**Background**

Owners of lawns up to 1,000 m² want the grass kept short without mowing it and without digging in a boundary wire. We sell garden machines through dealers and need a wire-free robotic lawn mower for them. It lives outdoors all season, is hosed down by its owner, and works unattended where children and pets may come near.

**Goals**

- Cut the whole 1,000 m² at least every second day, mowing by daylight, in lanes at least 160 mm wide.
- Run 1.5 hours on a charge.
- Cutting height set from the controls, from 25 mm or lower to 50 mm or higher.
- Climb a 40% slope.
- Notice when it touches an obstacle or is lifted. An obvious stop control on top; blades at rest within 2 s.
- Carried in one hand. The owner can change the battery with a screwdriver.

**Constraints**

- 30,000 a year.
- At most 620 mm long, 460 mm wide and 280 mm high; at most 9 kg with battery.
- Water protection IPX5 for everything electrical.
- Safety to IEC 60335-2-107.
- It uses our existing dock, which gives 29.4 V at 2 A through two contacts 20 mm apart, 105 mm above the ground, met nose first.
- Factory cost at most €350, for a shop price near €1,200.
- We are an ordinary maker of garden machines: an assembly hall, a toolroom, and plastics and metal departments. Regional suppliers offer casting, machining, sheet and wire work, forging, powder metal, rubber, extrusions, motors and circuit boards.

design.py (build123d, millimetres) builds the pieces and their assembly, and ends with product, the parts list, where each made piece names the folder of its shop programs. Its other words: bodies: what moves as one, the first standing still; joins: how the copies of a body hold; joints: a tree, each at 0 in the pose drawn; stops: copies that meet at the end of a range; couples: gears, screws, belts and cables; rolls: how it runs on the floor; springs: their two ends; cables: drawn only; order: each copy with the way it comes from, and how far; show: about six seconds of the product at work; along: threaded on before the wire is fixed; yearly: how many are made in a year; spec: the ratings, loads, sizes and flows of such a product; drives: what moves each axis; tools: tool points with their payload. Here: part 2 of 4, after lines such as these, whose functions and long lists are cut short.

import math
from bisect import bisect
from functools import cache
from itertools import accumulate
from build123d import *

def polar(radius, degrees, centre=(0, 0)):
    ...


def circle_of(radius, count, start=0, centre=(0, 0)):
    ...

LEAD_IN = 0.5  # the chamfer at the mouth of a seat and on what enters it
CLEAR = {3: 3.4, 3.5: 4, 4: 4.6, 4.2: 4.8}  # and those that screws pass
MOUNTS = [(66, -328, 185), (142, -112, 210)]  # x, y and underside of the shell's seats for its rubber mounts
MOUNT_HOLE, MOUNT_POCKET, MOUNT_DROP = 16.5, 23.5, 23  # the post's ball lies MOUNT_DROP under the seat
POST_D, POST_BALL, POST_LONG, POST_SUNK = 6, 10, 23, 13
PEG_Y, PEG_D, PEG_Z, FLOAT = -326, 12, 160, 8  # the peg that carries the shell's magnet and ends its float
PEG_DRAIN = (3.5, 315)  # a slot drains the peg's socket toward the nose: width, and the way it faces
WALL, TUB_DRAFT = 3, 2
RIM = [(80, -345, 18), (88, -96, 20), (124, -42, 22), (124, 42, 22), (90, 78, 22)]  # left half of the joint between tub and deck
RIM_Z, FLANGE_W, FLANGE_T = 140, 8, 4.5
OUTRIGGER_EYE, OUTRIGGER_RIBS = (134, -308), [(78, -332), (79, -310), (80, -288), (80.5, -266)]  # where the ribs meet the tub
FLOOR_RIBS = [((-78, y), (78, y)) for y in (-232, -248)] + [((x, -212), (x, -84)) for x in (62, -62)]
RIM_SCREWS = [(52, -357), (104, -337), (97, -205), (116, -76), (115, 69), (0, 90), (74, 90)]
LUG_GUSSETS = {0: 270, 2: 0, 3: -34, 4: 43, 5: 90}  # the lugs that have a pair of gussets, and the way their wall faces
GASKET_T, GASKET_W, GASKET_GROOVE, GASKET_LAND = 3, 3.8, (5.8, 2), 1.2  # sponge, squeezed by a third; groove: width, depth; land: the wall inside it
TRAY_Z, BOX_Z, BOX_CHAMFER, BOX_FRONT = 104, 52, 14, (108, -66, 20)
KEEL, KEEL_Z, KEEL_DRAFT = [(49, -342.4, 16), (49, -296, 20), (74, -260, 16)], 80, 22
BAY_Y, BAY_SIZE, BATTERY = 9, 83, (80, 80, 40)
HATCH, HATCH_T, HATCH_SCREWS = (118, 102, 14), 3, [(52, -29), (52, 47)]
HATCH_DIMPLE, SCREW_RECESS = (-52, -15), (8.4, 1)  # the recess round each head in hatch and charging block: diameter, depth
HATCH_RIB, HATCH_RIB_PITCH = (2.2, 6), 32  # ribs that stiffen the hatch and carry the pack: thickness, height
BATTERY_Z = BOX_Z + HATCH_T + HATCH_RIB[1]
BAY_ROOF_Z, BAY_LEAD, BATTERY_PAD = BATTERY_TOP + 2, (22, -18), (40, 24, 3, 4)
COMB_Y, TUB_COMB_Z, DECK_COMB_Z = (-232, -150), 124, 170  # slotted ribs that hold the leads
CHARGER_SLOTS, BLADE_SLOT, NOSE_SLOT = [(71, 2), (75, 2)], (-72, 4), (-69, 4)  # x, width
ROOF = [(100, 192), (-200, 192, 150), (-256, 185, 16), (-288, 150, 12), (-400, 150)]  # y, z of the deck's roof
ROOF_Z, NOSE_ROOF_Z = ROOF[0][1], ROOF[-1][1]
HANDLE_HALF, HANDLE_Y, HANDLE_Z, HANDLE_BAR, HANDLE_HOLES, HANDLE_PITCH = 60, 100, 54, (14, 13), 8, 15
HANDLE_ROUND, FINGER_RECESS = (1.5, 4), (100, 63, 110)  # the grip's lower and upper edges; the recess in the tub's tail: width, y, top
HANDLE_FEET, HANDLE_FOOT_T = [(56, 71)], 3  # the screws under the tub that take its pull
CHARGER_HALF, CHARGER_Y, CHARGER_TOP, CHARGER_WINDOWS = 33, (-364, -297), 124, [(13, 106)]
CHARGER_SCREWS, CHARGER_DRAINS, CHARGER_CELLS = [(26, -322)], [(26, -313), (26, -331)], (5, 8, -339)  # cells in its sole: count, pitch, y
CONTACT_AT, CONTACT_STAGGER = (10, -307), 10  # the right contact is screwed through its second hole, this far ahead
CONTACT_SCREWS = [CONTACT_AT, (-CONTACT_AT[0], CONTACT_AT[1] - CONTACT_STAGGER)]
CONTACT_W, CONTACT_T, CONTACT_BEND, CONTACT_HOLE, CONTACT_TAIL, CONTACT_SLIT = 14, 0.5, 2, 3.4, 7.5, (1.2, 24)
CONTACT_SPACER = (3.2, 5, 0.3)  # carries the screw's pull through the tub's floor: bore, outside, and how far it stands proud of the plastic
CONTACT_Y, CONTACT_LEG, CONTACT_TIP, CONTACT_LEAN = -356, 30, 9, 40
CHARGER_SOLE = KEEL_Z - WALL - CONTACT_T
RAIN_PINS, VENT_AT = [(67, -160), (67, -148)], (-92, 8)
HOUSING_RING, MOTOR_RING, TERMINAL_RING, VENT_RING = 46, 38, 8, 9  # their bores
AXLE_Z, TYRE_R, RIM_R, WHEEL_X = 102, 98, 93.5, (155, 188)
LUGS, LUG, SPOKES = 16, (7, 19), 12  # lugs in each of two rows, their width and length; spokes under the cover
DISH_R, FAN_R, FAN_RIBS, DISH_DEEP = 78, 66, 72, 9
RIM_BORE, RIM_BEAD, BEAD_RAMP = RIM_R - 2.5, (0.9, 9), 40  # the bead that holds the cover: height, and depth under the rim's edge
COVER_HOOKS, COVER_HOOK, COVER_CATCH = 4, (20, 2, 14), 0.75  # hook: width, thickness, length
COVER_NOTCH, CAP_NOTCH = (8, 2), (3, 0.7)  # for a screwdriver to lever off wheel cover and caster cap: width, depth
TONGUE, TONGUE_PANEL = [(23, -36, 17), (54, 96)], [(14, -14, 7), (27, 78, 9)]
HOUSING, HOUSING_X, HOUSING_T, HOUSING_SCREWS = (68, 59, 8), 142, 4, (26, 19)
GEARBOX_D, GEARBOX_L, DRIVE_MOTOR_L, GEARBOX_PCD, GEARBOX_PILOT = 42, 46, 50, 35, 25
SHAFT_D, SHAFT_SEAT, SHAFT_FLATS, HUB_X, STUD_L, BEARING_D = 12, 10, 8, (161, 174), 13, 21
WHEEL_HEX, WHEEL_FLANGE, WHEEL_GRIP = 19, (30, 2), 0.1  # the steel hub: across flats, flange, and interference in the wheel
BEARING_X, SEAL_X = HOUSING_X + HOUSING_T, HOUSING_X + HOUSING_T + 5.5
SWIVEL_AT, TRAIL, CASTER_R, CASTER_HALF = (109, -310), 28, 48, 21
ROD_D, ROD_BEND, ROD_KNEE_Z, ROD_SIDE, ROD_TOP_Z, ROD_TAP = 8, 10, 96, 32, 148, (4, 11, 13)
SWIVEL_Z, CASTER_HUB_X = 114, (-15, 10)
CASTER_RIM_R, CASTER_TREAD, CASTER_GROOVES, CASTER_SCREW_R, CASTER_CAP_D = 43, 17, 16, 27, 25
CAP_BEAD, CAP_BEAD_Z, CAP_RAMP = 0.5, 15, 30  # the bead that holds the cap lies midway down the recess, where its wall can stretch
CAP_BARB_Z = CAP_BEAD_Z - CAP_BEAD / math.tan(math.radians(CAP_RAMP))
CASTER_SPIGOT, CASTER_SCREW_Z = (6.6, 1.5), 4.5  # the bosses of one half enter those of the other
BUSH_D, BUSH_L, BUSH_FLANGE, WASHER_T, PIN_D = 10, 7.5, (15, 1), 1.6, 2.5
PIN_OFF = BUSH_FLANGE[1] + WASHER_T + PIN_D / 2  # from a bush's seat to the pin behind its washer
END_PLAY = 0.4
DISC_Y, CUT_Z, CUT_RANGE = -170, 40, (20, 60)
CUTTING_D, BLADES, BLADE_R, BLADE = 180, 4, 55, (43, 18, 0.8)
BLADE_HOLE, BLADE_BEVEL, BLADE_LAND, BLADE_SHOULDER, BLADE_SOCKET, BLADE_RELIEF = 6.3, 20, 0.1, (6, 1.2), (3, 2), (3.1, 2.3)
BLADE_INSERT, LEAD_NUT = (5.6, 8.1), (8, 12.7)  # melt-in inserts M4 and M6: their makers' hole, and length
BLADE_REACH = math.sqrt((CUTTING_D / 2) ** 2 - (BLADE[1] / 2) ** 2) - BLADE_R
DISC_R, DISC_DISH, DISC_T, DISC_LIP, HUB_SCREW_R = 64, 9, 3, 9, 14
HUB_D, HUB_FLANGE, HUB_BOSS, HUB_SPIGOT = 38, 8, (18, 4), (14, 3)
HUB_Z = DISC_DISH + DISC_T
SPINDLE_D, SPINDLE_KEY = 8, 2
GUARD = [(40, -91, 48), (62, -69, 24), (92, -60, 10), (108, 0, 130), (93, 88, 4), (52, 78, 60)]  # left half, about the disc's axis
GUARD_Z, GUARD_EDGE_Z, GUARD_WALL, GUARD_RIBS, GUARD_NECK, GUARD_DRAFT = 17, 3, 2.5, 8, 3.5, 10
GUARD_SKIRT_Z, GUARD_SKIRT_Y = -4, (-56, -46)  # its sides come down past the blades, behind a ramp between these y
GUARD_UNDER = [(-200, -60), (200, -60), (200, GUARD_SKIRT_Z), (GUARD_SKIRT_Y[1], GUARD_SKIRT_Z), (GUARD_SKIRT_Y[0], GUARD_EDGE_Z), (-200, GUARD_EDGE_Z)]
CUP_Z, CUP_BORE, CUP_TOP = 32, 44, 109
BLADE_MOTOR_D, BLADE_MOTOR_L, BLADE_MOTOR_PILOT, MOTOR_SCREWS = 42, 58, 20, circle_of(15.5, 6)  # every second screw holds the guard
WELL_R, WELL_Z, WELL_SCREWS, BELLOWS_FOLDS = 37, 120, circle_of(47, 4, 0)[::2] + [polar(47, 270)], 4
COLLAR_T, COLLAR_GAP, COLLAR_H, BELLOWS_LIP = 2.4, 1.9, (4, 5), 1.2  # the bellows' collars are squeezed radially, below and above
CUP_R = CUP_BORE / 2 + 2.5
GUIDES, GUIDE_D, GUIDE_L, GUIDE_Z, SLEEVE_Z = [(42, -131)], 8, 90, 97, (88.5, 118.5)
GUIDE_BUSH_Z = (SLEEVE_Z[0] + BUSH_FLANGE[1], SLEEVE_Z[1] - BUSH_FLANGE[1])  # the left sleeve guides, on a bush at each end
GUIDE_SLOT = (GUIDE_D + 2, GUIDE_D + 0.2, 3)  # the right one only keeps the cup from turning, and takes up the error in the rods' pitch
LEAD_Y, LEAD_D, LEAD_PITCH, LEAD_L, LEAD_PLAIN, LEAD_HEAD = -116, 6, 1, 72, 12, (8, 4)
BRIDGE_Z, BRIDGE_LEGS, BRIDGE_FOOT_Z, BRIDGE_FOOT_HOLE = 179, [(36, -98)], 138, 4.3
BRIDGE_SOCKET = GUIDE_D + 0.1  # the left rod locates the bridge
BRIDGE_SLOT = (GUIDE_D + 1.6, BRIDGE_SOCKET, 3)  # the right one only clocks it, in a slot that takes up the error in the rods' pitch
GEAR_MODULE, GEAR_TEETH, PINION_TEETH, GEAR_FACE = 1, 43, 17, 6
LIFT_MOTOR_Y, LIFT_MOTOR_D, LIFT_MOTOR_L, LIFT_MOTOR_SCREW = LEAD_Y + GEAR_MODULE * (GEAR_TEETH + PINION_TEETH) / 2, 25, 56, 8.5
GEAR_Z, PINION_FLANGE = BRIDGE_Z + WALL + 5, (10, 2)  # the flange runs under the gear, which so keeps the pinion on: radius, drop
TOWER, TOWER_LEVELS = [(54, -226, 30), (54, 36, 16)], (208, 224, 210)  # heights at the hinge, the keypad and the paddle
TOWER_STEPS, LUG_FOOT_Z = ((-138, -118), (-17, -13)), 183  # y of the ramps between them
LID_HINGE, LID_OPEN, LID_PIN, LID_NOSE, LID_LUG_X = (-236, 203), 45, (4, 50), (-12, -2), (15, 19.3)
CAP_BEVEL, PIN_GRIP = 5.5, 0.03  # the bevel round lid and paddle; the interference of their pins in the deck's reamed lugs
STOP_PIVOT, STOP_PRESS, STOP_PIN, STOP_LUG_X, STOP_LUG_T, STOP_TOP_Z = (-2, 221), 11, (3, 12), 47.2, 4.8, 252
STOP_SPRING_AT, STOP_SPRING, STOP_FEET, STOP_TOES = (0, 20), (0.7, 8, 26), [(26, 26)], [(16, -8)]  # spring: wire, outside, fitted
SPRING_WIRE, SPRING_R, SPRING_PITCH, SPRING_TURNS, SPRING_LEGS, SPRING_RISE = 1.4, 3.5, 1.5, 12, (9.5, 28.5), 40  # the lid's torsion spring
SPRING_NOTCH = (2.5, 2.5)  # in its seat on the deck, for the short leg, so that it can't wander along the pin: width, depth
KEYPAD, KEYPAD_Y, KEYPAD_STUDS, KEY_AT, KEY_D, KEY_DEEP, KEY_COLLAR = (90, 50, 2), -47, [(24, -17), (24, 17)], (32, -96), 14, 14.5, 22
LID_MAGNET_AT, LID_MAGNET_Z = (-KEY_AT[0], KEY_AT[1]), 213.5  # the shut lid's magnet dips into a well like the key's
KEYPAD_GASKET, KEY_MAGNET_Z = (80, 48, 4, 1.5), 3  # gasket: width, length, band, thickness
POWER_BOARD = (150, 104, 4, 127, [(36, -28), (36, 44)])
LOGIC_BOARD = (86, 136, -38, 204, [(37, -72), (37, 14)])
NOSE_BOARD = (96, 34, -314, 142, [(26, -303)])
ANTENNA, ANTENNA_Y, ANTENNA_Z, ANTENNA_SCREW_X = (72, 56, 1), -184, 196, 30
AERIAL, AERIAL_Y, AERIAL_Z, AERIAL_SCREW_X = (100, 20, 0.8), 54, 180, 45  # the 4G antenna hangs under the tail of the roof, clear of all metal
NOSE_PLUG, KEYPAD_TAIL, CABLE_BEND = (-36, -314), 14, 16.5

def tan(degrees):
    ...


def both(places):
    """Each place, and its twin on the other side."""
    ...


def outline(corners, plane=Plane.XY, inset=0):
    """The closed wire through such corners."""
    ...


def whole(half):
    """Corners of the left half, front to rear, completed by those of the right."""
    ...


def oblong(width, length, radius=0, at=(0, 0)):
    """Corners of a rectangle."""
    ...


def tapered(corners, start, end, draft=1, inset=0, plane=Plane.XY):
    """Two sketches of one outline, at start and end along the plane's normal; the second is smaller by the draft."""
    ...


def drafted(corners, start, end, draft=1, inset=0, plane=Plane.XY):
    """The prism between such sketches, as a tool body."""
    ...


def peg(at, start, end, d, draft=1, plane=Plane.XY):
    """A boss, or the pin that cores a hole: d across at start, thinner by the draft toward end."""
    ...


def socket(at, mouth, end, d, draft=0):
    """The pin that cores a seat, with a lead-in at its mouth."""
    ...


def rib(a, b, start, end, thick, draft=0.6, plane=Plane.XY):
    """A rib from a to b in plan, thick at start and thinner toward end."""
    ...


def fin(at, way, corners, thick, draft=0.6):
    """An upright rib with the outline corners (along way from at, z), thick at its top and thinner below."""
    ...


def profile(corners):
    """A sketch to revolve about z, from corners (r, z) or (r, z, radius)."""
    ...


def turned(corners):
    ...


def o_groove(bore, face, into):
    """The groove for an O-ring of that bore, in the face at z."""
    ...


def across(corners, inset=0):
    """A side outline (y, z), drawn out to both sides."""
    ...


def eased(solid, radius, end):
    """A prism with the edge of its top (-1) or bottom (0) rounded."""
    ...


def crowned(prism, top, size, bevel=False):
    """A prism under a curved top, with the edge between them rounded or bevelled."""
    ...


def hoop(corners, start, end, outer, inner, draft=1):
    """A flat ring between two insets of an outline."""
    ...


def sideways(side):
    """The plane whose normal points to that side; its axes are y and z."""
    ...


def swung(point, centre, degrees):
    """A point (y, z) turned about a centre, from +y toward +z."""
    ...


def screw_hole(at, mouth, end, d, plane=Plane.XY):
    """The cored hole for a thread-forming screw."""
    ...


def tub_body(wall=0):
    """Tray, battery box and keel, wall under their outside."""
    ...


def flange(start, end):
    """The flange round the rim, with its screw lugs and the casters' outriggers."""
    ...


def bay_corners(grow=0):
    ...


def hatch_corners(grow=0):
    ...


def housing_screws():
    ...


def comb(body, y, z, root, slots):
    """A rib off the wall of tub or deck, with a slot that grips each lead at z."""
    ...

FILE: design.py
@cache
def make_tub():
    floor, seat, under, lift_stop = TRAY_Z + WALL, BOX_Z + HATCH_T, RIM_Z - FLANGE_T, CUT_RANGE[0] + SLEEVE_Z[0] - 0.5
    well_screws = [(x, DISC_Y + y) for x, y in WELL_SCREWS]
    (groove, groove_deep), foot = GASKET_GROOVE, HANDLE_Z + HANDLE_FOOT_T
    with BuildPart() as tub:
        add(tub_body())
        add(flange(RIM_Z, under))
        for side in (1, -1):  # caster bosses and the ribs that fan out from them
            x, y = side * SWIVEL_AT[0], SWIVEL_AT[1]
            add(peg((x, y), under, SWIVEL_Z, 18))
            for to_x, to_y in OUTRIGGER_RIBS:
                way = Vector(side * to_x - x, to_y - y)
                add(fin((x, y), way.normalized(), [(6, SWIVEL_Z + 3), (way.length, SWIVEL_Z + 1), (way.length, under + 1), (6, under + 1)], 2.4))
        gusset = [(-14.5, under - 20), (-12.4, under - 20), (-3, under - 0.5), (-3, under + 1), (-14.5, under + 1)]
        for k, degrees in LUG_GUSSETS.items():
            for at, facing in zip(both([RIM_SCREWS[k]]), (degrees, 180 - degrees)):
                add([fin(polar(6.5, facing + turn, at), Vector(polar(1, facing)), gusset, 2) for turn in (90, -90)])
        add([peg(at, floor, GUIDE_Z - 2.5, 13.7) for at in both(GUIDES)])  # the guide rods' sockets hang under the floor
        add([peg(at, BOX_Z + BOX_CHAMFER, foot, 8.4) for at in both(HANDLE_FEET)])
        add(tub_body(WALL), mode=Mode.SUBTRACT)
        add([peg(at, foot + 3, foot + 13.5, 8) for at in both(HANDLE_FEET)])
        add(hoop(whole(RIM), RIM_Z, RIM_Z - groove_deep, GASKET_LAND - groove, GASKET_LAND), mode=Mode.SUBTRACT)
        # battery bay, open downward
        add([drafted(hatch_corners(2.5), BOX_Z + 1, seat + 4.5), drafted(bay_corners(WALL), seat, BAY_ROOF_Z + WALL)])
        add([peg(at, seat, seat + 14, 8.5) for at in both(HATCH_SCREWS)])
        add([peg(at, BAY_ROOF_Z + 1, POWER_BOARD[3], 7.4) for at in both(POWER_BOARD[4])])
        add([drafted(hatch_corners(0.4), BOX_Z, seat, 2), drafted(bay_corners(), seat, BAY_ROOF_Z)], mode=Mode.SUBTRACT)
        add(hoop(bay_corners(), seat, seat + groove_deep, -GASKET_LAND - groove, -GASKET_LAND), mode=Mode.SUBTRACT)
        # the well for the cutting unit, and the seats of its lift
        add([peg((0, DISC_Y), floor, WELL_Z, 2 * (WELL_R + WALL) + 1), *(peg(at, floor, WELL_Z + 1, 8.5) for at in well_screws)])
        add([peg(at, GUIDE_Z, lift_stop, 13.4) for at in both(GUIDES)])
        add([peg(at, floor, BRIDGE_FOOT_Z, 11, 1.5) for at in both(BRIDGE_LEGS)])
        add([rib(*ends, floor - 1, floor + 6, 2.2) for ends in FLOOR_RIBS])
        add([comb(tub_body(1), y, TUB_COMB_Z, TRAY_Z, slots) for y, slots in (*((y, CHARGER_SLOTS) for y in COMB_Y), (COMB_Y[1], [BLADE_SLOT]))])
        add([peg(at, KEEL_Z + 1, KEEL_Z + 13.5, 8) for at in both(CHARGER_SCREWS)])
        for side in (1, -1):  # spigots and bosses for the drive housings
            plane = sideways(side)
            add([peg((0, AXLE_Z), RIM[2][0] - 3, HOUSING_X, GEARBOX_D + 10.4, 1, plane),
                *(peg((y, AXLE_Z + z), RIM[2][0] - 3, HOUSING_X, 9, 1, plane) for y, z in housing_screws())])
            add([peg((0, AXLE_Z), HOUSING_X, RIM[2][0] - 9, GEARBOX_D + 2.4, 1, plane),
                *(screw_hole((y, AXLE_Z + z), HOUSING_X, HOUSING_X - 11, 4.2, plane) for y, z in housing_screws())], mode=Mode.SUBTRACT)
        holes = [peg((0, DISC_Y), TRAY_Z, WELL_Z, 2 * WELL_R + 0.6), peg(BAY_LEAD, BAY_ROOF_Z, BAY_ROOF_Z + WALL, 18)]
        holes += [peg(at, under, RIM_Z, CLEAR[4.2]) for at in both(RIM_SCREWS)] + [peg(at, under, RIM_Z, 9) for at in both([OUTRIGGER_EYE])]
        holes += [peg(at, KEEL_Z + WALL, end, d, 0) for at in CONTACT_SCREWS for end, d in ((KEEL_Z, CONTACT_SPACER[1] + 0.1), (KEEL_Z + WALL - CONTACT_SPACER[2], 7.4))]
        holes += [Pos(at) * Solid.revolve(o_groove(TERMINAL_RING, KEEL_Z, 1), 360, Axis.Z) for at in CONTACT_SCREWS]
        holes += [screw_hole(at, foot, foot + 11, 3.5) for at in both(HANDLE_FEET)]
        holes += [socket(at, lift_stop, GUIDE_Z, GUIDE_D - 0.05) for at in both(GUIDES)]
        holes += [peg(at, TRAY_Z, BRIDGE_FOOT_Z - 15, 6, 1.5) for at in both(BRIDGE_LEGS)]
        holes += [peg(at, BAY_ROOF_Z, POWER_BOARD[3] - 13.5, 4.6) for at in both(POWER_BOARD[4])]
        holes += [screw_hole(at, seat, seat + 12, 3.5) for at in both(HATCH_SCREWS)]
        holes += [screw_hole(at, KEEL_Z, KEEL_Z + 11.5, 3.5) for at in both(CHARGER_SCREWS)]
        holes += [screw_hole(at, WELL_Z + 1, WELL_Z - 11, 3.5) for at in well_screws]
        holes += [screw_hole(at, BRIDGE_FOOT_Z, BRIDGE_FOOT_Z - 12, 3.5) for at in both(BRIDGE_LEGS)]
        holes += [screw_hole(at, POWER_BOARD[3], POWER_BOARD[3] - 11, 2.9) for at in both(POWER_BOARD[4])]
        holes += [socket(at, SWIVEL_Z, RIM_Z, BUSH_D) + socket(at, RIM_Z, SWIVEL_Z, BUSH_D) for at in both([SWIVEL_AT])]  # reamed H7 for a bush at each end
        add(holes, mode=Mode.SUBTRACT)
    return tub.part


@cache
def deck_body(wall=0):
    """The upper chassis and its console tower, wall under their outside."""
    front, keys, rear = TOWER_LEVELS
    roof = crowned(drafted(whole(RIM), RIM_Z - 20, 200, 3, 1.8 + wall), across([(-400, 100), (100, 100), *ROOF], wall), 8 - wall)
    (rise, top), (edge, drop) = TOWER_STEPS
    steps = [(-240, 170), (50, 170), (50, rear), (drop, rear), (edge, keys), (top, keys), (rise, front), (-240, front)]
    return roof + (drafted(whole(TOWER), 176, 230, 2, wall) & across(steps, wall))


def lug(side, x, thick, centre, radius, foot):
    """An upright eye on the deck, round the pin at centre (y, z), from x outward."""
    y, z = centre
    corners = [(-radius - 2, foot), (radius + 2, foot), (radius, z + radius, radius - 0.5), (-radius, z + radius, radius - 0.5)]
    lean = (z + radius - foot) * tan(0.6)
    faces = [Plane(Vector(side * (at - way * lean * foot / (z + radius - foot)), y, 0), x_dir=(0, 1, 0), z_dir=(1, 0, -side * way * tan(0.6)))
        for at, way in ((x, 1), (x + thick, -1))]
    return Solid.make_loft([outline(corners, face) for face in faces], ruled=True)


def hinge_lugs():
    """The deck's lugs for the lid and the STOP paddle."""
    return [lug(side, *sizes) for side in (1, -1)
        for sizes in ((LID_LUG_X[0], 4, LID_HINGE, 5, LUG_FOOT_Z), (STOP_LUG_X, STOP_LUG_T, STOP_PIVOT, 4.5, TOWER_LEVELS[2] - 1))]


@cache
def make_deck():
    top = RIM_Z + 3.5
    front, keys, rear = TOWER_LEVELS
    (front_x, front_y, front_z), (rear_x, rear_y, rear_z) = [(x, y, z - MOUNT_DROP - POST_LONG + POST_SUNK) for x, y, z in MOUNTS]
    nose = swung((LID_HINGE[0] + LID_NOSE[0], LID_HINGE[1] + LID_NOSE[1]), LID_HINGE, LID_OPEN)
    seat_y, seat_z, (notch, notch_deep), (drain, facing) = LID_HINGE[0] + 6.5, LID_HINGE[1] - SPRING_R - SPRING_WIRE / 2, SPRING_NOTCH, PEG_DRAIN
    with BuildPart() as deck:
        add(deck_body())
        add(across([(-400, 100), (100, 100), (100, RIM_Z), (-400, RIM_Z)]), mode=Mode.SUBTRACT)
        add([*flange(RIM_Z, top), drafted(whole(RIM), RIM_Z, RIM_Z - 4, 3, WALL + 0.3)])
        add([peg(at, top, RIM_Z + 16, 9, 2) for at in both(RIM_SCREWS)])
        for side in (1, -1):  # outriggers for the rear posts
            loft(tapered([(side * 90, rear_y - 26), (side * (rear_x + 9), rear_y - 8, 9), (side * (rear_x + 9), rear_y + 6, 8),
                (side * 108, rear_y + 40)][::side], RIM_Z, top, TUB_DRAFT), ruled=True)
            add(peg((side * rear_x, rear_y), top, rear_z, 15, 2))
            add([rib((side * (rear_x - 4), rear_y), (side * x, y), top - 1, rear_z - 10, 2.6) for x, y in ((81, rear_y - 16), (88, rear_y + 24))])
        add(hinge_lugs())
        add([rib((side * (LID_LUG_X[1] + 2), nose[0] - 3), (side * (LID_LUG_X[1] + 2), nose[0] + 3), LUG_FOOT_Z, nose[1], 3.4) for side in (1, -1)])
        add(rib((-13, seat_y), (13, seat_y), LUG_FOOT_Z, seat_z + notch_deep, 2.4))  # the lid spring's seat
        add([peg((0, PEG_Y), PEG_Z + 5, RIM_Z, PEG_D + 2 * FLOAT + 5.4, -1), *(peg(at, NOSE_ROOF_Z - 1, NOSE_BOARD[3] + 11.5, 6.6, 2) for at in both(NOSE_BOARD[4]))])
        add([peg(at, rear - 1, LOGIC_BOARD[3] + 11.5, 6.6, 2) for at in both(LOGIC_BOARD[4][1:])])
        add(deck_body(WALL), mode=Mode.SUBTRACT)
        add([comb(deck_body(1), y, DECK_COMB_Z, ROOF_Z, [NOSE_SLOT]) for y in COMB_Y])
        add(peg(STOP_SPRING_AT, rear - 1, rear + 4, 5.5, 5))
        add([peg(at, NOSE_ROOF_Z - 1, end, 12, 2) for at in both([(front_x, front_y)]) for end in (front_z, front_z - POST_SUNK - 2.5)])
        add([peg(at, keys - 1, keys - KEY_DEEP - 2.5, KEY_D + 5.4) for at in (KEY_AT, LID_MAGNET_AT)])
        bosses = [(x, y, LOGIC_BOARD[3], keys if y < TOWER_STEPS[1][0] else rear) for x, y in both(LOGIC_BOARD[4])]
        bosses += [(x, y, NOSE_BOARD[3], NOSE_ROOF_Z + 3) for x, y in both(NOSE_BOARD[4])] + [(x, y, ANTENNA_Z, front) for x, y in both([(ANTENNA_SCREW_X, ANTENNA_Y)])]
        bosses += [(x, y, AERIAL_Z, ROOF_Z) for x, y in both([(AERIAL_SCREW_X, AERIAL_Y)])]
        add([peg((x, y), z, roof - (1 if z > NOSE_ROOF_Z else 4), 5.8, -0.6) for x, y, z, roof in bosses])
        holes = [screw_hole((x, y), z, z + 9.5, 2.9) for x, y, z, _ in bosses]
        holes += [screw_hole(at, RIM_Z, RIM_Z + 13.5, 4.2) for at in both(RIM_SCREWS)]
        holes += [peg(at, RIM_Z, top, 21) for at in both([SWIVEL_AT])]
        holes += [socket((x, y), z, z - POST_SUNK, POST_D - 0.06) for x, y, z in both([(front_x, front_y, front_z), (rear_x, rear_y, rear_z)])]
        holes += [peg(at, RIM_Z, rear_z - POST_SUNK - 2.5, 9, 2) for at in both([(rear_x, rear_y)])]
        holes += [peg((0, PEG_Y), PEG_Z + 5, NOSE_ROOF_Z, PEG_D + 2 * FLOAT + 0.2)]
        holes += [rib(polar(PEG_D, facing, (0, PEG_Y)), polar(PEG_D + FLOAT, facing, (0, PEG_Y)), PEG_Z + 5, NOSE_ROOF_Z, drain, 1)]
        holes += [rib((-SPRING_LONG / 2, seat_y - 2), (-SPRING_LONG / 2, seat_y + 2), seat_z + notch_deep, seat_z, notch, 10)]
        holes += [socket(at, keys, keys - KEY_DEEP, KEY_D + 0.6, 1) for at in (KEY_AT, LID_MAGNET_AT)]
        holes += [peg(at, ROOF_Z, ROOF_Z - WALL, CLEAR[3]) for at in RAIN_PINS] + [peg(VENT_AT, ROOF_Z, ROOF_Z - WALL, 8.1, 0)]
        holes += [drafted(oblong(14, 3, 1, (0, KEYPAD_Y + KEYPAD_TAIL)), keys, keys - WALL),
            *(peg((x, KEYPAD_Y + y), keys, keys - WALL, CLEAR[3]) for x, y in both(KEYPAD_STUDS))]
        holes += [hoop(oblong(*KEYPAD_GASKET[:2], 5, (0, KEYPAD_Y)), keys, keys - KEYPAD_GASKET[3] * 2 / 3, -0.4, KEYPAD_GASKET[2] + 0.4)]
        holes += [peg(LID_HINGE, -30, 30, LID_PIN[0] - PIN_GRIP, 0, Plane.YZ), peg(STOP_PIVOT, -60, 60, STOP_PIN[0] - PIN_GRIP, 0, Plane.YZ)]
        add(holes, mode=Mode.SUBTRACT)
    return deck.part


def gasket(corners, outer, inner, thick=GASKET_T):
    with BuildPart() as ring:
        with BuildSketch():
            add(Face(outline(corners, inset=outer)))
            add(Face(outline(corners, inset=inner)), mode=Mode.SUBTRACT)
        extrude(amount=thick)
    return ring.part


RIM_GASKET = (whole(RIM), GASKET_LAND - GASKET_W, GASKET_LAND)
HATCH_GASKET = (bay_corners(), -GASKET_LAND - GASKET_W, -GASKET_LAND)
KEYPAD_FRAME = (oblong(*KEYPAD_GASKET[:2], 5), 0, KEYPAD_GASKET[2])


def make_keypad_gasket():
    return gasket(*KEYPAD_FRAME, KEYPAD_GASKET[3])


def make_rim_gasket():
    return gasket(*RIM_GASKET)


def make_hatch_gasket():
    return gasket(*HATCH_GASKET)


def recessed_hole(at, face, end):
    """The hole for a screw of 3.5 that goes in from below, with a recess round its head."""
    return peg(at, face, end, CLEAR[3.5]) + peg(at, face, face + SCREW_RECESS[1], SCREW_RECESS[0], 10)


def make_battery_hatch():
    seat = BOX_Z + HATCH_T
    with BuildPart() as hatch:
        loft(tapered(hatch_corners(), seat, BOX_Z, 2), ruled=True)
        add(hoop(bay_corners(), seat, BATTERY_Z, 0.5, 0.5 + HATCH_RIB[0]))
        for off in (HATCH_RIB_PITCH / 2, -HATCH_RIB_PITCH / 2):
            reach = BAY_SIZE / 2 - 1.5
            add([rib((off, BAY_Y - reach), (off, BAY_Y + reach), seat, BATTERY_Z, HATCH_RIB[0]),
                rib((-reach, BAY_Y + off), (reach, BAY_Y + off), seat, BATTERY_Z, HATCH_RIB[0])])
        add([recessed_hole(at, BOX_Z, seat) for at in both(HATCH_SCREWS)] + [peg(HATCH_DIMPLE, BOX_Z, BOX_Z + 1.2, 3, 3)], mode=Mode.SUBTRACT)
    return hatch.part


def make_battery_pad():
    wide, long, thick, radius = BATTERY_PAD
    with BuildPart() as pad:
        with BuildSketch():
            RectangleRounded(wide, long, radius)
        extrude(amount=thick)
    return pad.part


GRIP_HALF = FINGER_RECESS[0] / 2  # the grip is rounded all round as far as the fingers reach


def make_handle():
    """Two cheeks that hang from the rear lugs and reach under the tub, and a grip between them."""
    (ear_x, ear_y), under, (wide, high) = RIM_SCREWS[-1], RIM_Z - FLANGE_T, HANDLE_BAR
    front, back = RIM[-1][1], HANDLE_Y + wide / 2
    with BuildPart() as handle:
        for side in (1, -1):
            sections = [oblong(4, y1 - y0, at=(side * x, (y0 + y1) / 2)) for x, y0, y1 in ((HANDLE_HALF, front - 2, back), (HANDLE_HALF + 4, front + 0.5, ear_y + 9))]
            add(Solid.make_loft([outline(c, Plane.XY.offset(z)) for c, z in zip(sections, (HANDLE_Z, under))], ruled=True))
            loft(tapered([(side * (HANDLE_HALF + 3), front + 2), (side * (ear_x + 8), front + 2, 3), (side * (ear_x + 8), ear_y + 8, 2),
                (side * (HANDLE_HALF + 3), ear_y + 8)][::side], under, under - 3.5), ruled=True)
            add([fin((0, y), Vector(side, 0), [(HANDLE_HALF + 3.6, under - 30), (ear_x + 6, under - 3.5), (ear_x + 6, under - 2),
                (HANDLE_HALF + 4.6, under - 2)], 2.6) for y in (front + 4, ear_y + 5.5)])
        for x, y in both(HANDLE_FEET):
            loft(tapered(oblong(11.6, 18, 3, (x, y + 4.9)), HANDLE_Z, HANDLE_Z + HANDLE_FOOT_T), ruled=True)
            add(peg((x, y), HANDLE_Z, HANDLE_Z + HANDLE_FOOT_T, CLEAR[3.5]), mode=Mode.SUBTRACT)
        (lower, upper), half, lean = HANDLE_ROUND, (wide - 1) / 2, high * tan(4)
        for start, end, foot in ((-HANDLE_HALF, -GRIP_HALF, ()), (-GRIP_HALF, GRIP_HALF, (lower,)), (GRIP_HALF, HANDLE_HALF, ())):
            section = [(-half, HANDLE_Z, *foot), (half, HANDLE_Z, *foot), (half - lean, HANDLE_Z + high, upper), (lean - half, HANDLE_Z + high, upper)]
            add(drafted([(HANDLE_Y - 0.5 + y, *rest) for y, *rest in section], start, end, 0, plane=Plane.YZ))
        add([drafted(oblong(12, 7.2, 2, (HANDLE_PITCH * (k - (HANDLE_HOLES - 1) / 2), HANDLE_Y - 0.5)), HANDLE_Z, HANDLE_Z + high - 3, 3)
            for k in range(HANDLE_HOLES)], mode=Mode.SUBTRACT)
        add([peg(at, under - 3.5, under, CLEAR[4.2]) for at in both([(ear_x, ear_y)])], mode=Mode.SUBTRACT)
    return handle.part


def charger_windows():
    return [drafted(oblong(21, 24, 2, at), -CHARGER_Y[0], -CHARGER_Y[0] - 6, 3, plane=Plane.XZ) for at in both(CHARGER_WINDOWS)]

def make_charging_block():
    """A sole under the keel, and a box ahead of the nose whose two windows show the two contacts."""
    front, back, sole = *CHARGER_Y, CHARGER_SOLE
    box = oblong(2 * CHARGER_HALF, 18, at=(0, front + 9))
    with BuildPart() as block:
        loft(tapered(oblong(2 * CHARGER_HALF + 1, back - front + 0.5, 3, (0, (front + back) / 2 - 0.25)), sole, KEEL_Z), ruled=True)
        loft(tapered(box, KEEL_Z, CHARGER_TOP), ruled=True)
        loft(tapered(oblong(2 * CHARGER_HALF - 6.6, 30, at=(0, front + 18.6)), CHARGER_TOP, KEEL_Z), ruled=True, mode=Mode.SUBTRACT)
        add(rib((0, front + 2), (0, front + 17), KEEL_Z - 1, CHARGER_TOP - 2, 2.8))
        add(charger_windows(), mode=Mode.SUBTRACT)
        start, end = CONTACT_Y - 1.5, CONTACT_AT[1] + CONTACT_TAIL + 0.5
        add([drafted(oblong(CONTACT_W + 0.6, end - start, at=(x, (start + end) / 2)), KEEL_Z, KEEL_Z - CONTACT_T, 0) for x, _ in CONTACT_SCREWS], mode=Mode.SUBTRACT)
        add([recessed_hole(at, sole, KEEL_Z) for at in both(CHARGER_SCREWS)] + [peg(at, sole, KEEL_Z, 6.8) for at in CONTACT_SCREWS], mode=Mode.SUBTRACT)
        add([drafted(oblong(3.6, 4, 1, at), sole, KEEL_Z) for at in both(CHARGER_DRAINS)], mode=Mode.SUBTRACT)
        cells, pitch, y = CHARGER_CELLS
        add([drafted(oblong(pitch - 1.6, 14, 1, (pitch * (k - (cells - 1) / 2), y)), sole, sole + 1.5, 3) for k in range(cells)], mode=Mode.SUBTRACT)
    return block.part


CONTACT_FOOT = CONTACT_AT[1] - CONTACT_Y - CONTACT_BEND - CONTACT_T  # from the screw to the first bend


def make_charging_contact():
    """A slit leaf that the dock's tongue presses back; its origin is under the rear hole."""
    r, knee = CONTACT_BEND + CONTACT_T / 2, -CONTACT_FOOT - CONTACT_BEND - CONTACT_T / 2
    top = CONTACT_T + CONTACT_BEND + CONTACT_LEG + r * tan(CONTACT_LEAN / 2)
    with BuildPart() as contact:
        with BuildLine(Plane.YZ) as path:
            FilletPolyline((CONTACT_TAIL, CONTACT_T / 2), (knee, CONTACT_T / 2), (knee, top),
                polar(CONTACT_TIP + r * tan(CONTACT_LEAN / 2), 90 - CONTACT_LEAN, (knee, top)), radius=r)
        with BuildSketch(Plane((0, CONTACT_TAIL, CONTACT_T / 2), x_dir=(1, 0, 0), z_dir=(0, -1, 0))):
            Rectangle(CONTACT_W, CONTACT_T)
        sweep(path=path.line)
        with Locations((0, 0), (0, -CONTACT_STAGGER)):
            Cylinder(CONTACT_HOLE / 2, 4, mode=Mode.SUBTRACT)
        with BuildSketch(Plane.XZ.offset(-knee)):
            with Locations((0, CONTACT_T + CONTACT_BEND + CONTACT_LEG / 2)):
                SlotOverall(*CONTACT_SLIT[::-1], rotation=90)
        extrude(amount=CONTACT_T, both=True, mode=Mode.SUBTRACT)
    return contact.part


# ---- Wheel drives: z runs along the axle, from the mower's centre line outward ----
def make_drive_housing():
    outer, hub_end = HOUSING_X + HOUSING_T, SEAL_X + 7.5
    with BuildPart() as housing:
        add(eased(drafted(oblong(*HOUSING), RIM[2][0], outer), 2, -1))
        add(peg((0, 0), outer, hub_end, 28.4))
        loft(tapered(oblong(*HOUSING), RIM[2][0], HOUSING_X, 1, 2.3), ruled=True, mode=Mode.SUBTRACT)
        # steps for the gearbox's pilot, the bearing 6801 (bored H7) and the shaft seal 12 x 22 x 7
        revolve(profile([(0, HOUSING_X), (GEARBOX_PILOT / 2 + 0.1 + LEAD_IN, HOUSING_X), (GEARBOX_PILOT / 2 + 0.1, HOUSING_X + LEAD_IN),
            (GEARBOX_PILOT / 2 + 0.1, HOUSING_X + 1.7), (9, HOUSING_X + 1.7), (9, BEARING_X), (BEARING_D / 2, BEARING_X), (BEARING_D / 2, SEAL_X - 0.3),
            (10.94, SEAL_X), (11.01, hub_end - 0.5), (11.4, hub_end), (0, hub_end)]), Axis.Z, mode=Mode.SUBTRACT)
        revolve(o_groove(HOUSING_RING, HOUSING_X, 1), Axis.Z, mode=Mode.SUBTRACT)
        add([peg(at, outer, HOUSING_X, CLEAR[4.2]) for at in housing_screws()] + [peg(at, outer, HOUSING_X, CLEAR[3])
            for at in circle_of(GEARBOX_PCD / 2, 4, 45)], mode=Mode.SUBTRACT)
    return housing.part


def axle_section(play=0):
    with BuildSketch() as section:
        Circle(SHAFT_SEAT / 2 + play)
        Rectangle(SHAFT_FLATS + 2 * play, 2 * SHAFT_D, mode=Mode.INTERSECT)
    return section.sketch


def hexagon(flats, radius):
    return [(*corner, radius) for corner in circle_of(flats / math.sqrt(3), 6)]


def make_wheel_hub():
    """Sintered; the nut clamps it against the shaft's shoulder, and the wheel lies between its flange and the washer."""
    (start, end), (flange, thick) = HUB_X, WHEEL_FLANGE
    with BuildPart() as hub:
        with BuildSketch(Plane.XY.offset(start)):
            Circle(flange / 2)
        extrude(amount=thick)
        extrude(Face(outline(hexagon(WHEEL_HEX, 1), Plane.XY.offset(start))), end - start)
        extrude(axle_section(0.03).moved(Pos(0, 0, start)), end - start, mode=Mode.SUBTRACT)
    return hub.part


WHEEL_MID = sum(WHEEL_X) / 2
RIM_PROFILE = [(RIM_R - 0.3, WHEEL_X[0] + 1), (RIM_R, WHEEL_MID - 2), (RIM_R + 1.2, WHEEL_MID - 1), (RIM_R + 1.2, WHEEL_MID + 1), (RIM_R, WHEEL_MID + 2),
    (RIM_R - 0.3, WHEEL_X[1] - 1)]


@cache
def make_wheel():
    """Smooth toward the chassis, ribbed under the cover; a bead in the rim holds the cover."""
    (inner, outer), (hub_in, hub_out), bore = (WHEEL_X[0] + 1, WHEEL_X[1] - 1), (HUB_X[0] + WHEEL_FLANGE[1], HUB_X[1]), RIM_BORE
    (bead, deep), socket_hex = RIM_BEAD, hexagon(WHEEL_HEX, 1)
    with BuildPart() as wheel:
        with BuildSketch(Plane.XZ):
            Polygon((0, hub_in), (17, hub_in), (21, inner + 1), (bore - 4, inner + 1), (bore - 3, inner), *RIM_PROFILE, (bore, outer),
                (bore - bead, outer - deep + 1), (bore - bead, outer - deep), (bore, outer - deep - bead / tan(BEAD_RAMP)), (bore - 0.6, inner + 4),
                (22.5, inner + 4), (18.5, hub_in + 3), (0, hub_in + 3), align=None)
        revolve(axis=Axis.Z)
        loft(tapered(socket_hex, hub_in + 1, hub_out, 1, -3.2), ruled=True)
        with PolarLocations(0, SPOKES):
            add(rib((11, 0), (bore + 0.6, 0), inner + 2, hub_out - 2, 2.2) - peg((0, 0), inner, hub_in + 1, 46, 31))
        add(drafted(socket_hex, hub_in, hub_out, 0, WHEEL_GRIP / 2), mode=Mode.SUBTRACT)
        chamfer(wheel.faces().filter_by(Plane.XY).filter_by_position(Axis.Z, hub_in - 0.1, hub_in + 0.1)[0].inner_wires().edges(), LEAD_IN)
    return wheel.part


@cache
def make_tyre():
    inner, outer = WHEEL_X
    wide, long = LUG
    with BuildPart() as tyre:
        revolve(profile([(RIM_R - 0.3, inner), (TYRE_R - 0.4, inner, 1.5), (TYRE_R, WHEEL_MID), (TYRE_R - 0.4, outer, 1.5), (RIM_R - 0.3, outer),
            *RIM_PROFILE[::-1]]), Axis.Z)
        crest = math.sqrt(AXLE_Z**2 - (wide / 2 - 1.5) ** 2)
        lugs = []
        for k in range(2 * LUGS):
            way = 1 if k % 2 else -1
            start = WHEEL_MID - way * (long - (outer - inner) / 2)
            section = [(TYRE_R - 2, -wide / 2 - 0.4), (crest, 1.5 - wide / 2), (crest, wide / 2 - 1.5), (TYRE_R - 2, wide / 2 + 0.4)]
            lugs += [Rot(0, 0, 180 * k / LUGS) * drafted(section, WHEEL_MID, end, draft) for end, draft in ((start, 12), (start + way * (long - 1), 0.6))]
        add(lugs)
    return tyre.part


COVER_BARB_Z = WHEEL_X[1] - 1 - RIM_BEAD[1] - COVER_CATCH / tan(BEAD_RAMP) - 0.05


@cache
def make_wheel_cover():
    """A dish with a fan of fine ribs, crossed by a tongue that runs in from the rim; its hooks spring in behind the wheel's bead."""
    seat, wall = WHEEL_X[1] - 1, 2.2
    face, floor = seat + wall, seat + wall - DISH_DEEP
    (wide, thick, long), lip = COVER_HOOK, RIM_BORE - RIM_BEAD[0]
    stem, tip = lip - 0.1, lip + COVER_CATCH
    hook = [(stem - thick, seat), (stem - thick + 0.4, seat - long), (stem - 0.3, seat - long), (tip, COVER_BARB_Z - 0.6), (tip, COVER_BARB_Z),
        (stem, COVER_BARB_Z + (tip - stem) / tan(BEAD_RAMP)), (stem, seat)]
    with BuildPart() as cover:
        with BuildSketch(Plane.XZ):
            Polygon((0, floor + 4), (FAN_R, floor), (DISH_R, face), (RIM_R - 1.2, face), (RIM_R - 0.7, face - 0.8), (RIM_R - 0.65, seat),
                (DISH_R + 0.8, seat), (FAN_R + 0.8, floor - wall), (0, floor + 4 - wall), align=None)
        revolve(axis=Axis.Z)
        with PolarLocations(0, COVER_HOOKS):
            add(turned(hook) & drafted([(80, -wide / 2), (100, 0.4 - wide / 2), (100, wide / 2 - 0.4), (80, wide / 2)], seat, seat - long))
        angles = [a for a in (360 * (k + 0.5) / FAN_RIBS for k in range(FAN_RIBS)) if abs(a - 90) > 42]
        add([fin((0, 0), Vector(polar(1, a)), [(24, floor + 1.6), (FAN_R - 0.5, floor - 0.6), (FAN_R - 1, floor + 1), (24.2, floor + 3.5)], 1, -6) for a in angles])
        add(drafted(whole(TONGUE), face, floor - 3, -22) & turned([(0, floor + 3), (FAN_R + 0.4, floor - 1), (DISH_R + 0.4, face - 1), (DISH_R + 0.4, face),
            (0, face)]))
        add(drafted(whole(TONGUE), seat, floor - 4, -22, 1.4) & peg((0, 0), seat, floor - 4, 2 * DISH_R + 4, 0), mode=Mode.SUBTRACT)
        add(hoop(whole(TONGUE_PANEL), face, face - 0.7, 0, 2.2, 25), mode=Mode.SUBTRACT)
        add(drafted(oblong(COVER_NOTCH[0], 2 * COVER_NOTCH[1], at=(0, 0.65 - RIM_R)), seat, face, -2), mode=Mode.SUBTRACT)
    return cover.part


# ---- Casters ----
ROD_PINS_Z = (SWIVEL_Z - PIN_OFF, RIM_Z + PIN_OFF + END_PLAY)
ROD_PIN_X, ROD_END_X = CASTER_HUB_X[0] - PIN_OFF - END_PLAY / 2, CASTER_HUB_X[1] + BUSH_FLANGE[1] + END_PLAY / 2
ROD_LEG = Vector(0, ROD_KNEE_Z - CASTER_R, TRAIL).normalized()  # the way the axle's pin lies
ROD_PATH = [(0, 0, ROD_TOP_Z), (0, 0, ROD_KNEE_Z), (-ROD_SIDE, 0, ROD_KNEE_Z), (-ROD_SIDE, TRAIL, CASTER_R), (ROD_END_X, TRAIL, CASTER_R)]


def make_caster_rod():
    """Its origin is on the ground under the swivel."""
    with BuildPart() as rod:
        with BuildLine() as path:
            corners = [Vector(p) for p in ROD_PATH]
            start = corners[0]
            for before, corner, after in zip(corners, corners[1:], corners[2:]):
                way_in, way_out = (corner - before).normalized(), (after - corner).normalized()
                Line(start, corner - way_in * ROD_BEND)
                start = corner + way_out * ROD_BEND
                TangentArc(corner - way_in * ROD_BEND, start, tangent=way_in)
            Line(start, corners[-1])
        with BuildSketch(Plane.XY.offset(ROD_TOP_Z)):
            Circle(ROD_D / 2)
        sweep(path=path.line)
        add([peg((0, z), -5, 5, PIN_D, 0, Plane.YZ) for z in ROD_PINS_Z], mode=Mode.SUBTRACT)  # along the axle, where a knock bends the rod least
        add(peg((0, 0), -5, 5, PIN_D, 0, Plane((ROD_PIN_X, TRAIL, CASTER_R), z_dir=ROD_LEG)), mode=Mode.SUBTRACT)
        add(peg((TRAIL, CASTER_R), ROD_END_X, ROD_END_X - ROD_TAP[1], ROD_TAP[0], 0, Plane.YZ) + peg((TRAIL, CASTER_R), ROD_END_X, ROD_END_X - ROD_TAP[2], 3.3,
            0, Plane.YZ), mode=Mode.SUBTRACT)
    return rod.part


def caster_half(hub_end, mouth):
    """The section of half a caster wheel along z, from its middle plane: face, rim and hub, with a recess of radius mouth round the bush."""
    face, r = CASTER_HALF, CASTER_RIM_R
    return profile([(BUSH_D / 2, 0), (7.4, 0), (7.6, hub_end - 2.2), (mouth + 2, hub_end - 2.2), (mouth + 2.3, face - 2.2), (r - 3.6, face - 2.2),
        (r - 2.3, CASTER_TREAD), (r - 2, 0), (r - 0.1, 0), (r + 0.1, CASTER_TREAD), (r + 2.2, CASTER_TREAD), (r + 1.8, face, 3.2), (mouth + 0.16, face),
        (mouth, hub_end), (BUSH_D / 2 + LEAD_IN, hub_end), (BUSH_D / 2, hub_end - LEAD_IN)])


@cache
def make_caster_inner_half():
    with BuildPart() as half:
        revolve(caster_half(-CASTER_HUB_X[0], 10), Axis.Z)
        add([peg(at, 0, CASTER_HALF - 1, 7.4, -1) for at in circle_of(CASTER_SCREW_R, 3, 90)])
        add([peg(at, 0, -CASTER_SPIGOT[1], CASTER_SPIGOT[0], 3) for at in circle_of(CASTER_SCREW_R, 3, 90)])
        add([screw_hole(at, -CASTER_SPIGOT[1], CASTER_HALF - 2.5, 3.5) for at in circle_of(CASTER_SCREW_R, 3, 90)], mode=Mode.SUBTRACT)
    return half.part


@cache
def make_caster_outer_half():
    with BuildPart() as half:
        revolve(caster_half(CASTER_HUB_X[1], CASTER_CAP_D / 2), Axis.Z)
        crest, ramp = CASTER_CAP_D / 2 - CAP_BEAD, 1 / tan(CAP_RAMP)
        revolve(profile([(crest, CAP_BEAD_Z), (crest + 1, CAP_BEAD_Z - ramp), (crest + 1, CAP_BEAD_Z + 0.7 + ramp), (crest, CAP_BEAD_Z + 0.7)]), Axis.Z)
        add([peg(at, 0, CASTER_HALF - 1, 12, -1.5) for at in circle_of(CASTER_SCREW_R, 3, 90)])
        add([peg(at, z, end, d, draft) for at in circle_of(CASTER_SCREW_R, 3, 90)
            for z, end, d, draft in ((CASTER_SCREW_Z, CASTER_HALF, 8, -1.5), (CASTER_SCREW_Z, 0, CLEAR[3.5], 1),
            (0, CASTER_SPIGOT[1], CASTER_SPIGOT[0] + 0.15, 3))], mode=Mode.SUBTRACT)
    return half.part


def make_caster_cap():
    r, top = CASTER_CAP_D / 2, CASTER_HALF
    waist = r - CAP_BEAD - 0.05
    with BuildPart() as cap:
        with BuildSketch(Plane.XZ):
            Polygon((0, top), (0, top - 1.8), (waist - 1.5, top - 1.8), (waist - 1.3, CASTER_HUB_X[1]), (waist - 0.2, CASTER_HUB_X[1]), (r - 0.05, CAP_BARB_Z - 0.5),
                (r - 0.05, CAP_BARB_Z), (waist, CAP_BEAD_Z), (waist - 0.08, top), align=None)
        revolve(axis=Axis.Z)
        add(drafted(oblong(CAP_NOTCH[0], 2 * CAP_NOTCH[1], at=(0, waist)), top - 1.2, top, -2), mode=Mode.SUBTRACT)
    return cap.part


@cache
def make_caster_tyre():
    r = CASTER_RIM_R
    with BuildPart() as tyre:
        with BuildSketch(Plane.XZ):
            with BuildLine():
                ThreePointArc((CASTER_R - 2.2, -CASTER_TREAD), (CASTER_R, 0), (CASTER_R - 2.2, CASTER_TREAD))
                Polyline((CASTER_R - 2.2, CASTER_TREAD), (r + 0.1, CASTER_TREAD), (r - 0.1, 0), (r + 0.1, -CASTER_TREAD), (CASTER_R - 2.2, -CASTER_TREAD))
            make_face()
        revolve(axis=Axis.Z)
        with BuildSketch(Plane.XY.offset(-CASTER_TREAD)):
            with PolarLocations(CASTER_R, CASTER_GROOVES, 180 / CASTER_GROOVES):
                Polygon((-1.9, -0.5), (1, -1.3), (1, 1.3), (-1.9, 0.5), align=None)
        extrude(amount=2 * CASTER_TREAD, mode=Mode.SUBTRACT)
    return tyre.part


# ---- Cutting unit: the origin is on the disc's axis, in the plane of the blades ----
def make_blade():
    """Sharp along both sides; its origin is the pivot."""
    long, wide, thick = BLADE
    bevel = (thick - BLADE_LAND) / tan(BLADE_BEVEL)
    with BuildPart() as blade:
        with BuildSketch(Plane.YZ.offset(BLADE_REACH - long)):
            Polygon((-wide / 2, 0), (wide / 2, 0), (wide / 2, BLADE_LAND), (wide / 2 - bevel, thick), (bevel - wide / 2, thick), (-wide / 2, BLADE_LAND), align=None)
        extrude(amount=long)
        Cylinder(BLADE_HOLE / 2, 4, mode=Mode.SUBTRACT)
    return blade.part


BLADE_SCREW = [(0, -3), (3, -3), (4.8, -1.6), (4.8, 0), (BLADE_SHOULDER[0] / 2, 0), (BLADE_SHOULDER[0] / 2, BLADE_SHOULDER[1]),
               (BLADE_RELIEF[0] / 2, BLADE_SHOULDER[1]), (BLADE_RELIEF[0] / 2, BLADE_RELIEF[1]), (2, BLADE_RELIEF[1]), (2, 8.7), (1.6, 9.2), (0, 9.2)]


def make_blade_screw():
    """M4, with a shoulder that leaves the blade free."""
    with BuildPart() as screw:
        revolve(profile(BLADE_SCREW), Axis.Z)
        with BuildSketch(Plane.XY.offset(BLADE_SCREW[0][1])):
            RegularPolygon(BLADE_SOCKET[0] / 2, 6, major_radius=False)
        extrude(amount=BLADE_SOCKET[1], mode=Mode.SUBTRACT)
    return screw.part


@cache
def make_disc():
    sole, rim = BLADE_SHOULDER[1], DISC_R - 18
    with BuildPart() as disc:
        revolve(profile([(HUB_SPIGOT[0] / 2 + 0.1, DISC_DISH), (23, DISC_DISH, 6), (rim, sole, 8), (DISC_R, sole, 2), (DISC_R + 0.3, sole + DISC_LIP),
            (DISC_R - 2, sole + DISC_LIP), (DISC_R - 2.3, sole + DISC_T), (rim + 0.5, sole + DISC_T, 5), (23.5, HUB_Z, 9), (HUB_SPIGOT[0] / 2 + 0.1, HUB_Z)]), Axis.Z)
        hole, long = BLADE_INSERT
        add([peg(at, sole + 1, sole + long + 3.5, 2 * hole) for at in circle_of(BLADE_R, BLADES)])
        add([peg(at, sole, sole + long + 1.5, hole + 0.06, 0.55) for at in circle_of(BLADE_R, BLADES)] + [peg(at, DISC_DISH, HUB_Z, CLEAR[4])
            for at in circle_of(HUB_SCREW_R, 4)], mode=Mode.SUBTRACT)
    return disc.part


def make_hub():
    """Its origin is the face that the disc lies on."""
    (boss, boss_h), (spigot, spigot_h) = HUB_BOSS, HUB_SPIGOT
    with BuildPart() as hub:
        Cylinder(HUB_D / 2, HUB_FLANGE, align=(Align.CENTER, Align.CENTER, Align.MIN))
        add([peg((0, 0), HUB_FLANGE, HUB_FLANGE + boss_h, boss, 0), peg((0, 0), 0, -spigot_h, spigot, 0)])
        chamfer([e for e in hub.edges().filter_by(GeomType.CIRCLE) if e.radius > HUB_D / 2 - 1 or abs(e.center().Z - HUB_FLANGE / 2) > HUB_FLANGE / 2 + 1], 0.5)
        Cylinder(SPINDLE_D / 2, 60, mode=Mode.SUBTRACT)
        chamfer(hub.edges().filter_by(GeomType.CIRCLE).sort_by(SortBy.RADIUS)[:2], 0.4)
        with Locations((SPINDLE_D / 2 - 1, 0, 0)):  # keyway DIN 6885, 2 x 2
            Box(4, SPINDLE_KEY, 60, mode=Mode.SUBTRACT)
        with PolarLocations(HUB_SCREW_R, 4):
            Cylinder(2, 60, mode=Mode.SUBTRACT)
    return hub.part


def guard_opening():
    return drafted(oblong(2 * GUARD[-2][0] - 10, 30, at=(0, GUARD[-1][1] + 8)), GUARD_SKIRT_Z - 1, GUARD_Z, 2)


@cache
def make_guard():
    """A roof over the blades with a skirt down each side; its front rim lets the grass in, and the battery box closes its rear."""
    corners, top, flare = whole(GUARD), GUARD_Z + GUARD_WALL, (GUARD_EDGE_Z - GUARD_SKIRT_Z) * tan(GUARD_DRAFT)
    pocket, brim = CUP_R + COLLAR_GAP, CUP_Z + COLLAR_H[0]
    with BuildPart() as guard:
        loft(tapered(corners, GUARD_SKIRT_Z, top, GUARD_DRAFT, -flare), ruled=True)
        add(peg((0, 0), top, brim, 60, 4))
        with PolarLocations(0, GUARD_RIBS):
            add(rib((28, 0), (76, 0), top - 1, top + 4, 2))
        add([drafted(corners, GUARD_SKIRT_Z, GUARD_Z, GUARD_DRAFT, GUARD_WALL - flare), peg((0, 0), GUARD_Z, CUP_Z - GUARD_NECK, 55, 4)], mode=Mode.SUBTRACT)
        add([guard_opening(), across(GUARD_UNDER)], mode=Mode.SUBTRACT)
        # this pocket squeezes the bellows' collar on to the cup
        revolve(profile([(0, CUP_Z), (20.5, CUP_Z), (20.5, CUP_Z - BELLOWS_LIP), (pocket - 0.05, CUP_Z - BELLOWS_LIP), (pocket + 0.05, brim - 1),
            (pocket + LEAD_IN, brim), (0, brim)]), Axis.Z, mode=Mode.SUBTRACT)
        add([peg((0, 0), CUP_Z - GUARD_NECK, CUP_Z, 13), *(peg(at, CUP_Z - GUARD_NECK, CUP_Z, CLEAR[4] if k % 2 else 8.6)
            for k, at in enumerate(MOTOR_SCREWS))], mode=Mode.SUBTRACT)
    return guard.part


@cache
def make_motor_cup():
    """Holds the blade motor; its arm slides on two guide rods and carries the lift's nut."""
    guides, lead = [(x, y - DISC_Y) for x, y in both(GUIDES)], (0, LEAD_Y - DISC_Y)
    (low, high), (nut, nut_long) = GUIDE_BUSH_Z, LEAD_NUT
    under, (gx, gy), slot = CUP_TOP - WALL, guides[0], oblong(*GUIDE_SLOT, guides[1])
    with BuildPart() as cup:
        add(peg((0, 0), CUP_Z, CUP_TOP, 2 * CUP_R, -0.6))
        loft(tapered(whole([(22, -28, 20), (gx + 13, gy - 4, 9), (gx + 7, gy + 11, 9), (10, lead[1] + 10, 9)]), under, CUP_TOP), ruled=True)
        add([peg(guides[0], under, end, BUSH_FLANGE[0] + 0.6) for end in (low, high)] + [drafted(slot, under, end, 1, -2.8) for end in SLEEVE_Z])
        add(peg(lead, under, CUP_TOP - nut_long - 2, 2 * nut))
        add([rib(polar(25, math.degrees(math.atan2(y, x))), (x * 0.91, y * 0.91), under, CUP_TOP + 6, 2.2) for x, y in guides])
        add([peg((0, 0), CUP_Z + WALL, high, CUP_BORE, -0.6), socket((0, 0), CUP_Z + WALL, CUP_Z, BLADE_MOTOR_PILOT + 0.2)], mode=Mode.SUBTRACT)
        add([peg(at, CUP_Z, CUP_Z + WALL, CLEAR[4]) for at in MOTOR_SCREWS], mode=Mode.SUBTRACT)
        revolve(o_groove(MOTOR_RING, CUP_Z + WALL, -1), Axis.Z, mode=Mode.SUBTRACT)
        add([socket(guides[0], low, high, BUSH_D), socket(guides[0], high, low, BUSH_D)], mode=Mode.SUBTRACT)  # reamed H7
        add([drafted(slot, under, end, -0.55) for end in SLEEVE_Z], mode=Mode.SUBTRACT)
        add([socket(lead, CUP_TOP, CUP_TOP - nut_long, nut), peg(lead, CUP_TOP - nut_long, low, LEAD_D + 0.5, 0)], mode=Mode.SUBTRACT)
    return cup.part


def make_bellows():
    """Seals the cup to the well; drawn at the middle of its stroke."""
    top, spare = WELL_Z - CUT_Z, (COLLAR_T - COLLAR_GAP) / 2
    low, high, cup, well = CUP_Z + COLLAR_H[0] + 0.5, top - COLLAR_H[1] - 1, CUP_R - spare, WELL_R + spare
    pitch = (high - low) / (2 * BELLOWS_FOLDS + 1)
    folds = [(WELL_R - 3 if k % 2 else CUP_R + 2.5, low + k * pitch) for k in range(1, 2 * BELLOWS_FOLDS + 1)]
    outside = [(cup + COLLAR_T, CUP_Z - BELLOWS_LIP), (cup + COLLAR_T, low), *((r + 1.8, z) for r, z in folds), (well, high), (well, top), (WELL_R + 3, top),
        (WELL_R + 3, top + BELLOWS_LIP)]
    inside = [(21, CUP_Z), (cup, CUP_Z), (cup, low), *folds, (well - COLLAR_T, high), (well - COLLAR_T, top + BELLOWS_LIP)]
    with BuildPart() as bellows:
        with BuildSketch(Plane.XZ):
            Polygon((21, CUP_Z - BELLOWS_LIP), *outside, *inside[::-1], align=None)
        revolve(axis=Axis.Z)
    return bellows.part


def make_bellows_ring():
    """Its skirt squeezes the bellows' collar against the well."""
    skirt, deep = WELL_R - COLLAR_GAP, COLLAR_H[1] + 1
    with BuildPart() as ring:
        with BuildSketch():
            Circle(WELL_R + 4.5)
            with Locations(*WELL_SCREWS):
                Circle(7)
                Circle(2, mode=Mode.SUBTRACT)
            Circle(33, mode=Mode.SUBTRACT)
        extrude(amount=3)
        revolve(profile([(33, 0), (33.1, -deep), (skirt - LEAD_IN, -deep), (skirt, 1 - deep), (skirt + 0.08, 0)]), Axis.Z)
    return ring.part


# ---- Lift ----
@cache
def make_lift_bridge():
    top, (gx, gy), (lx, ly) = BRIDGE_Z + WALL, GUIDES[0], BRIDGE_LEGS[0]
    plan = whole([(gx + 9, gy - 9, 8), (lx + 10, ly + 8, 9), (14, LIFT_MOTOR_Y + 15, 10)])
    rod_top, (left, right) = GUIDE_Z + GUIDE_L + 0.5, both(GUIDES)
    slot = oblong(*BRIDGE_SLOT, right)
    with BuildPart() as bridge:
        loft(tapered(plan, BRIDGE_Z, top), ruled=True)
        add([peg(left, top, rod_top + 2.5, 13.4), drafted(slot, top, rod_top + 2.5, 1, -2.7), peg((0, LEAD_Y), top, GEAR_Z, 12)])
        add([peg(at, BRIDGE_Z, BRIDGE_FOOT_Z, 15, 1.5) for at in both(BRIDGE_LEGS)])
        holes = [peg(at, top, BRIDGE_FOOT_Z + 3, 10.4, 1.5) for at in both(BRIDGE_LEGS)] + [peg(at, BRIDGE_FOOT_Z + 3, BRIDGE_FOOT_Z, BRIDGE_FOOT_HOLE)
            for at in both(BRIDGE_LEGS)]
        holes += [socket(left, BRIDGE_Z, rod_top, BRIDGE_SOCKET), drafted(slot, rod_top, BRIDGE_Z, -0.55), drafted(slot, BRIDGE_Z + LEAD_IN, BRIDGE_Z, -50)]
        holes += [socket((0, LEAD_Y), GEAR_Z, BRIDGE_Z, LEAD_D + 0.25), socket((0, LIFT_MOTOR_Y), BRIDGE_Z, top, 7.2)]
        holes += [peg(at, BRIDGE_Z, top, CLEAR[3]) for at in both([(LIFT_MOTOR_SCREW, LIFT_MOTOR_Y)])]
        add(holes, mode=Mode.SUBTRACT)
    return bridge.part


def gear_outline(teeth, backlash=0.15):
    """Involute teeth at 20 degrees; the first points along +x."""
    pitch = GEAR_MODULE * teeth / 2
    base, root, tip = pitch * math.cos(math.radians(20)), pitch - 1.25 * GEAR_MODULE, pitch + GEAR_MODULE
    roll = lambda r: math.degrees(math.tan(a := math.acos(base / max(r, base))) - a)
    half = lambda r: 90 / teeth - math.degrees(backlash / 2 / pitch) + roll(pitch) - roll(r)
    with BuildSketch() as wheel:
        with BuildLine():
            for k in range(teeth):
                up, down = ([polar(r, 360 * k / teeth + way * half(r)) for r in (root, pitch, tip)] for way in (-1, 1))
                ThreePointArc(*up)
                Line(up[2], down[2])
                ThreePointArc(*down)
                Line(down[0], polar(root, 360 * (k + 1) / teeth - half(root)))
        make_face()
    return wheel.sketch


@cache
def make_lift_gear():
    across_flats, head = LEAD_HEAD
    with BuildPart() as gear:
        extrude(gear_outline(GEAR_TEETH), GEAR_FACE)
        revolve(profile([(7, 2.5), (GEAR_MODULE * GEAR_TEETH / 2 - 4, 2.5), (GEAR_MODULE * GEAR_TEETH / 2 - 3.8, GEAR_FACE), (6.8, GEAR_FACE)]), Axis.Z,
            mode=Mode.SUBTRACT)
        with BuildSketch(Plane.XY.offset(GEAR_FACE)):
            RegularPolygon(across_flats / 2 + 0.05, 6, major_radius=False)
        extrude(amount=-head, mode=Mode.SUBTRACT)
        Cylinder(LEAD_D / 2 + 0.1, 20, mode=Mode.SUBTRACT)
    return gear.part


def pinion_bore(play):
    with BuildSketch() as bore:
        Circle(2 + play)
        with Locations((2.5 + play, 0)):
            Rectangle(2, 6, mode=Mode.SUBTRACT)
    return bore.sketch


@cache
def make_lift_pinion():
    flange, drop = PINION_FLANGE
    with BuildPart() as pinion:
        extrude(gear_outline(PINION_TEETH).moved(Pos(0, 0, -0.5)), GEAR_FACE + 0.5)
        add(peg((0, 0), -0.5, -drop, 2 * flange))
        revolve(profile([(3.8, 0.5), (5.3, 0.5), (5.5, GEAR_FACE), (3.6, GEAR_FACE)]), Axis.Z, mode=Mode.SUBTRACT)
        extrude(pinion_bore(-0.03).moved(Pos(0, 0, -drop)), GEAR_FACE + drop, mode=Mode.SUBTRACT)
    return pinion.part


LEAD_TOP_Z = GEAR_Z + GEAR_FACE - LEAD_HEAD[1]
LEAD_GROOVE = (5, LEAD_TOP_Z - BRIDGE_Z + 0.2, 0.75)  # for an E-clip DIN 6799: diameter, depth under the head, width


def make_lead_screw():
    """M6 x 1, rolled; its origin is under the hexagon that the gear drives."""
    groove, at, wide = LEAD_GROOVE
    with BuildPart() as screw:
        revolve(profile([(0, -LEAD_L), (LEAD_D / 2 - 0.6, -LEAD_L), (LEAD_D / 2, 0.6 - LEAD_L), (LEAD_D / 2, -at - wide), (groove / 2, -at - wide),
            (groove / 2, -at), (LEAD_D / 2, -at), (LEAD_D / 2, 0), (0, 0)]), Axis.Z)
        with BuildSketch():
            RegularPolygon(LEAD_HEAD[0] / 2, 6, major_radius=False)
        extrude(amount=LEAD_HEAD[1])
    return screw.part
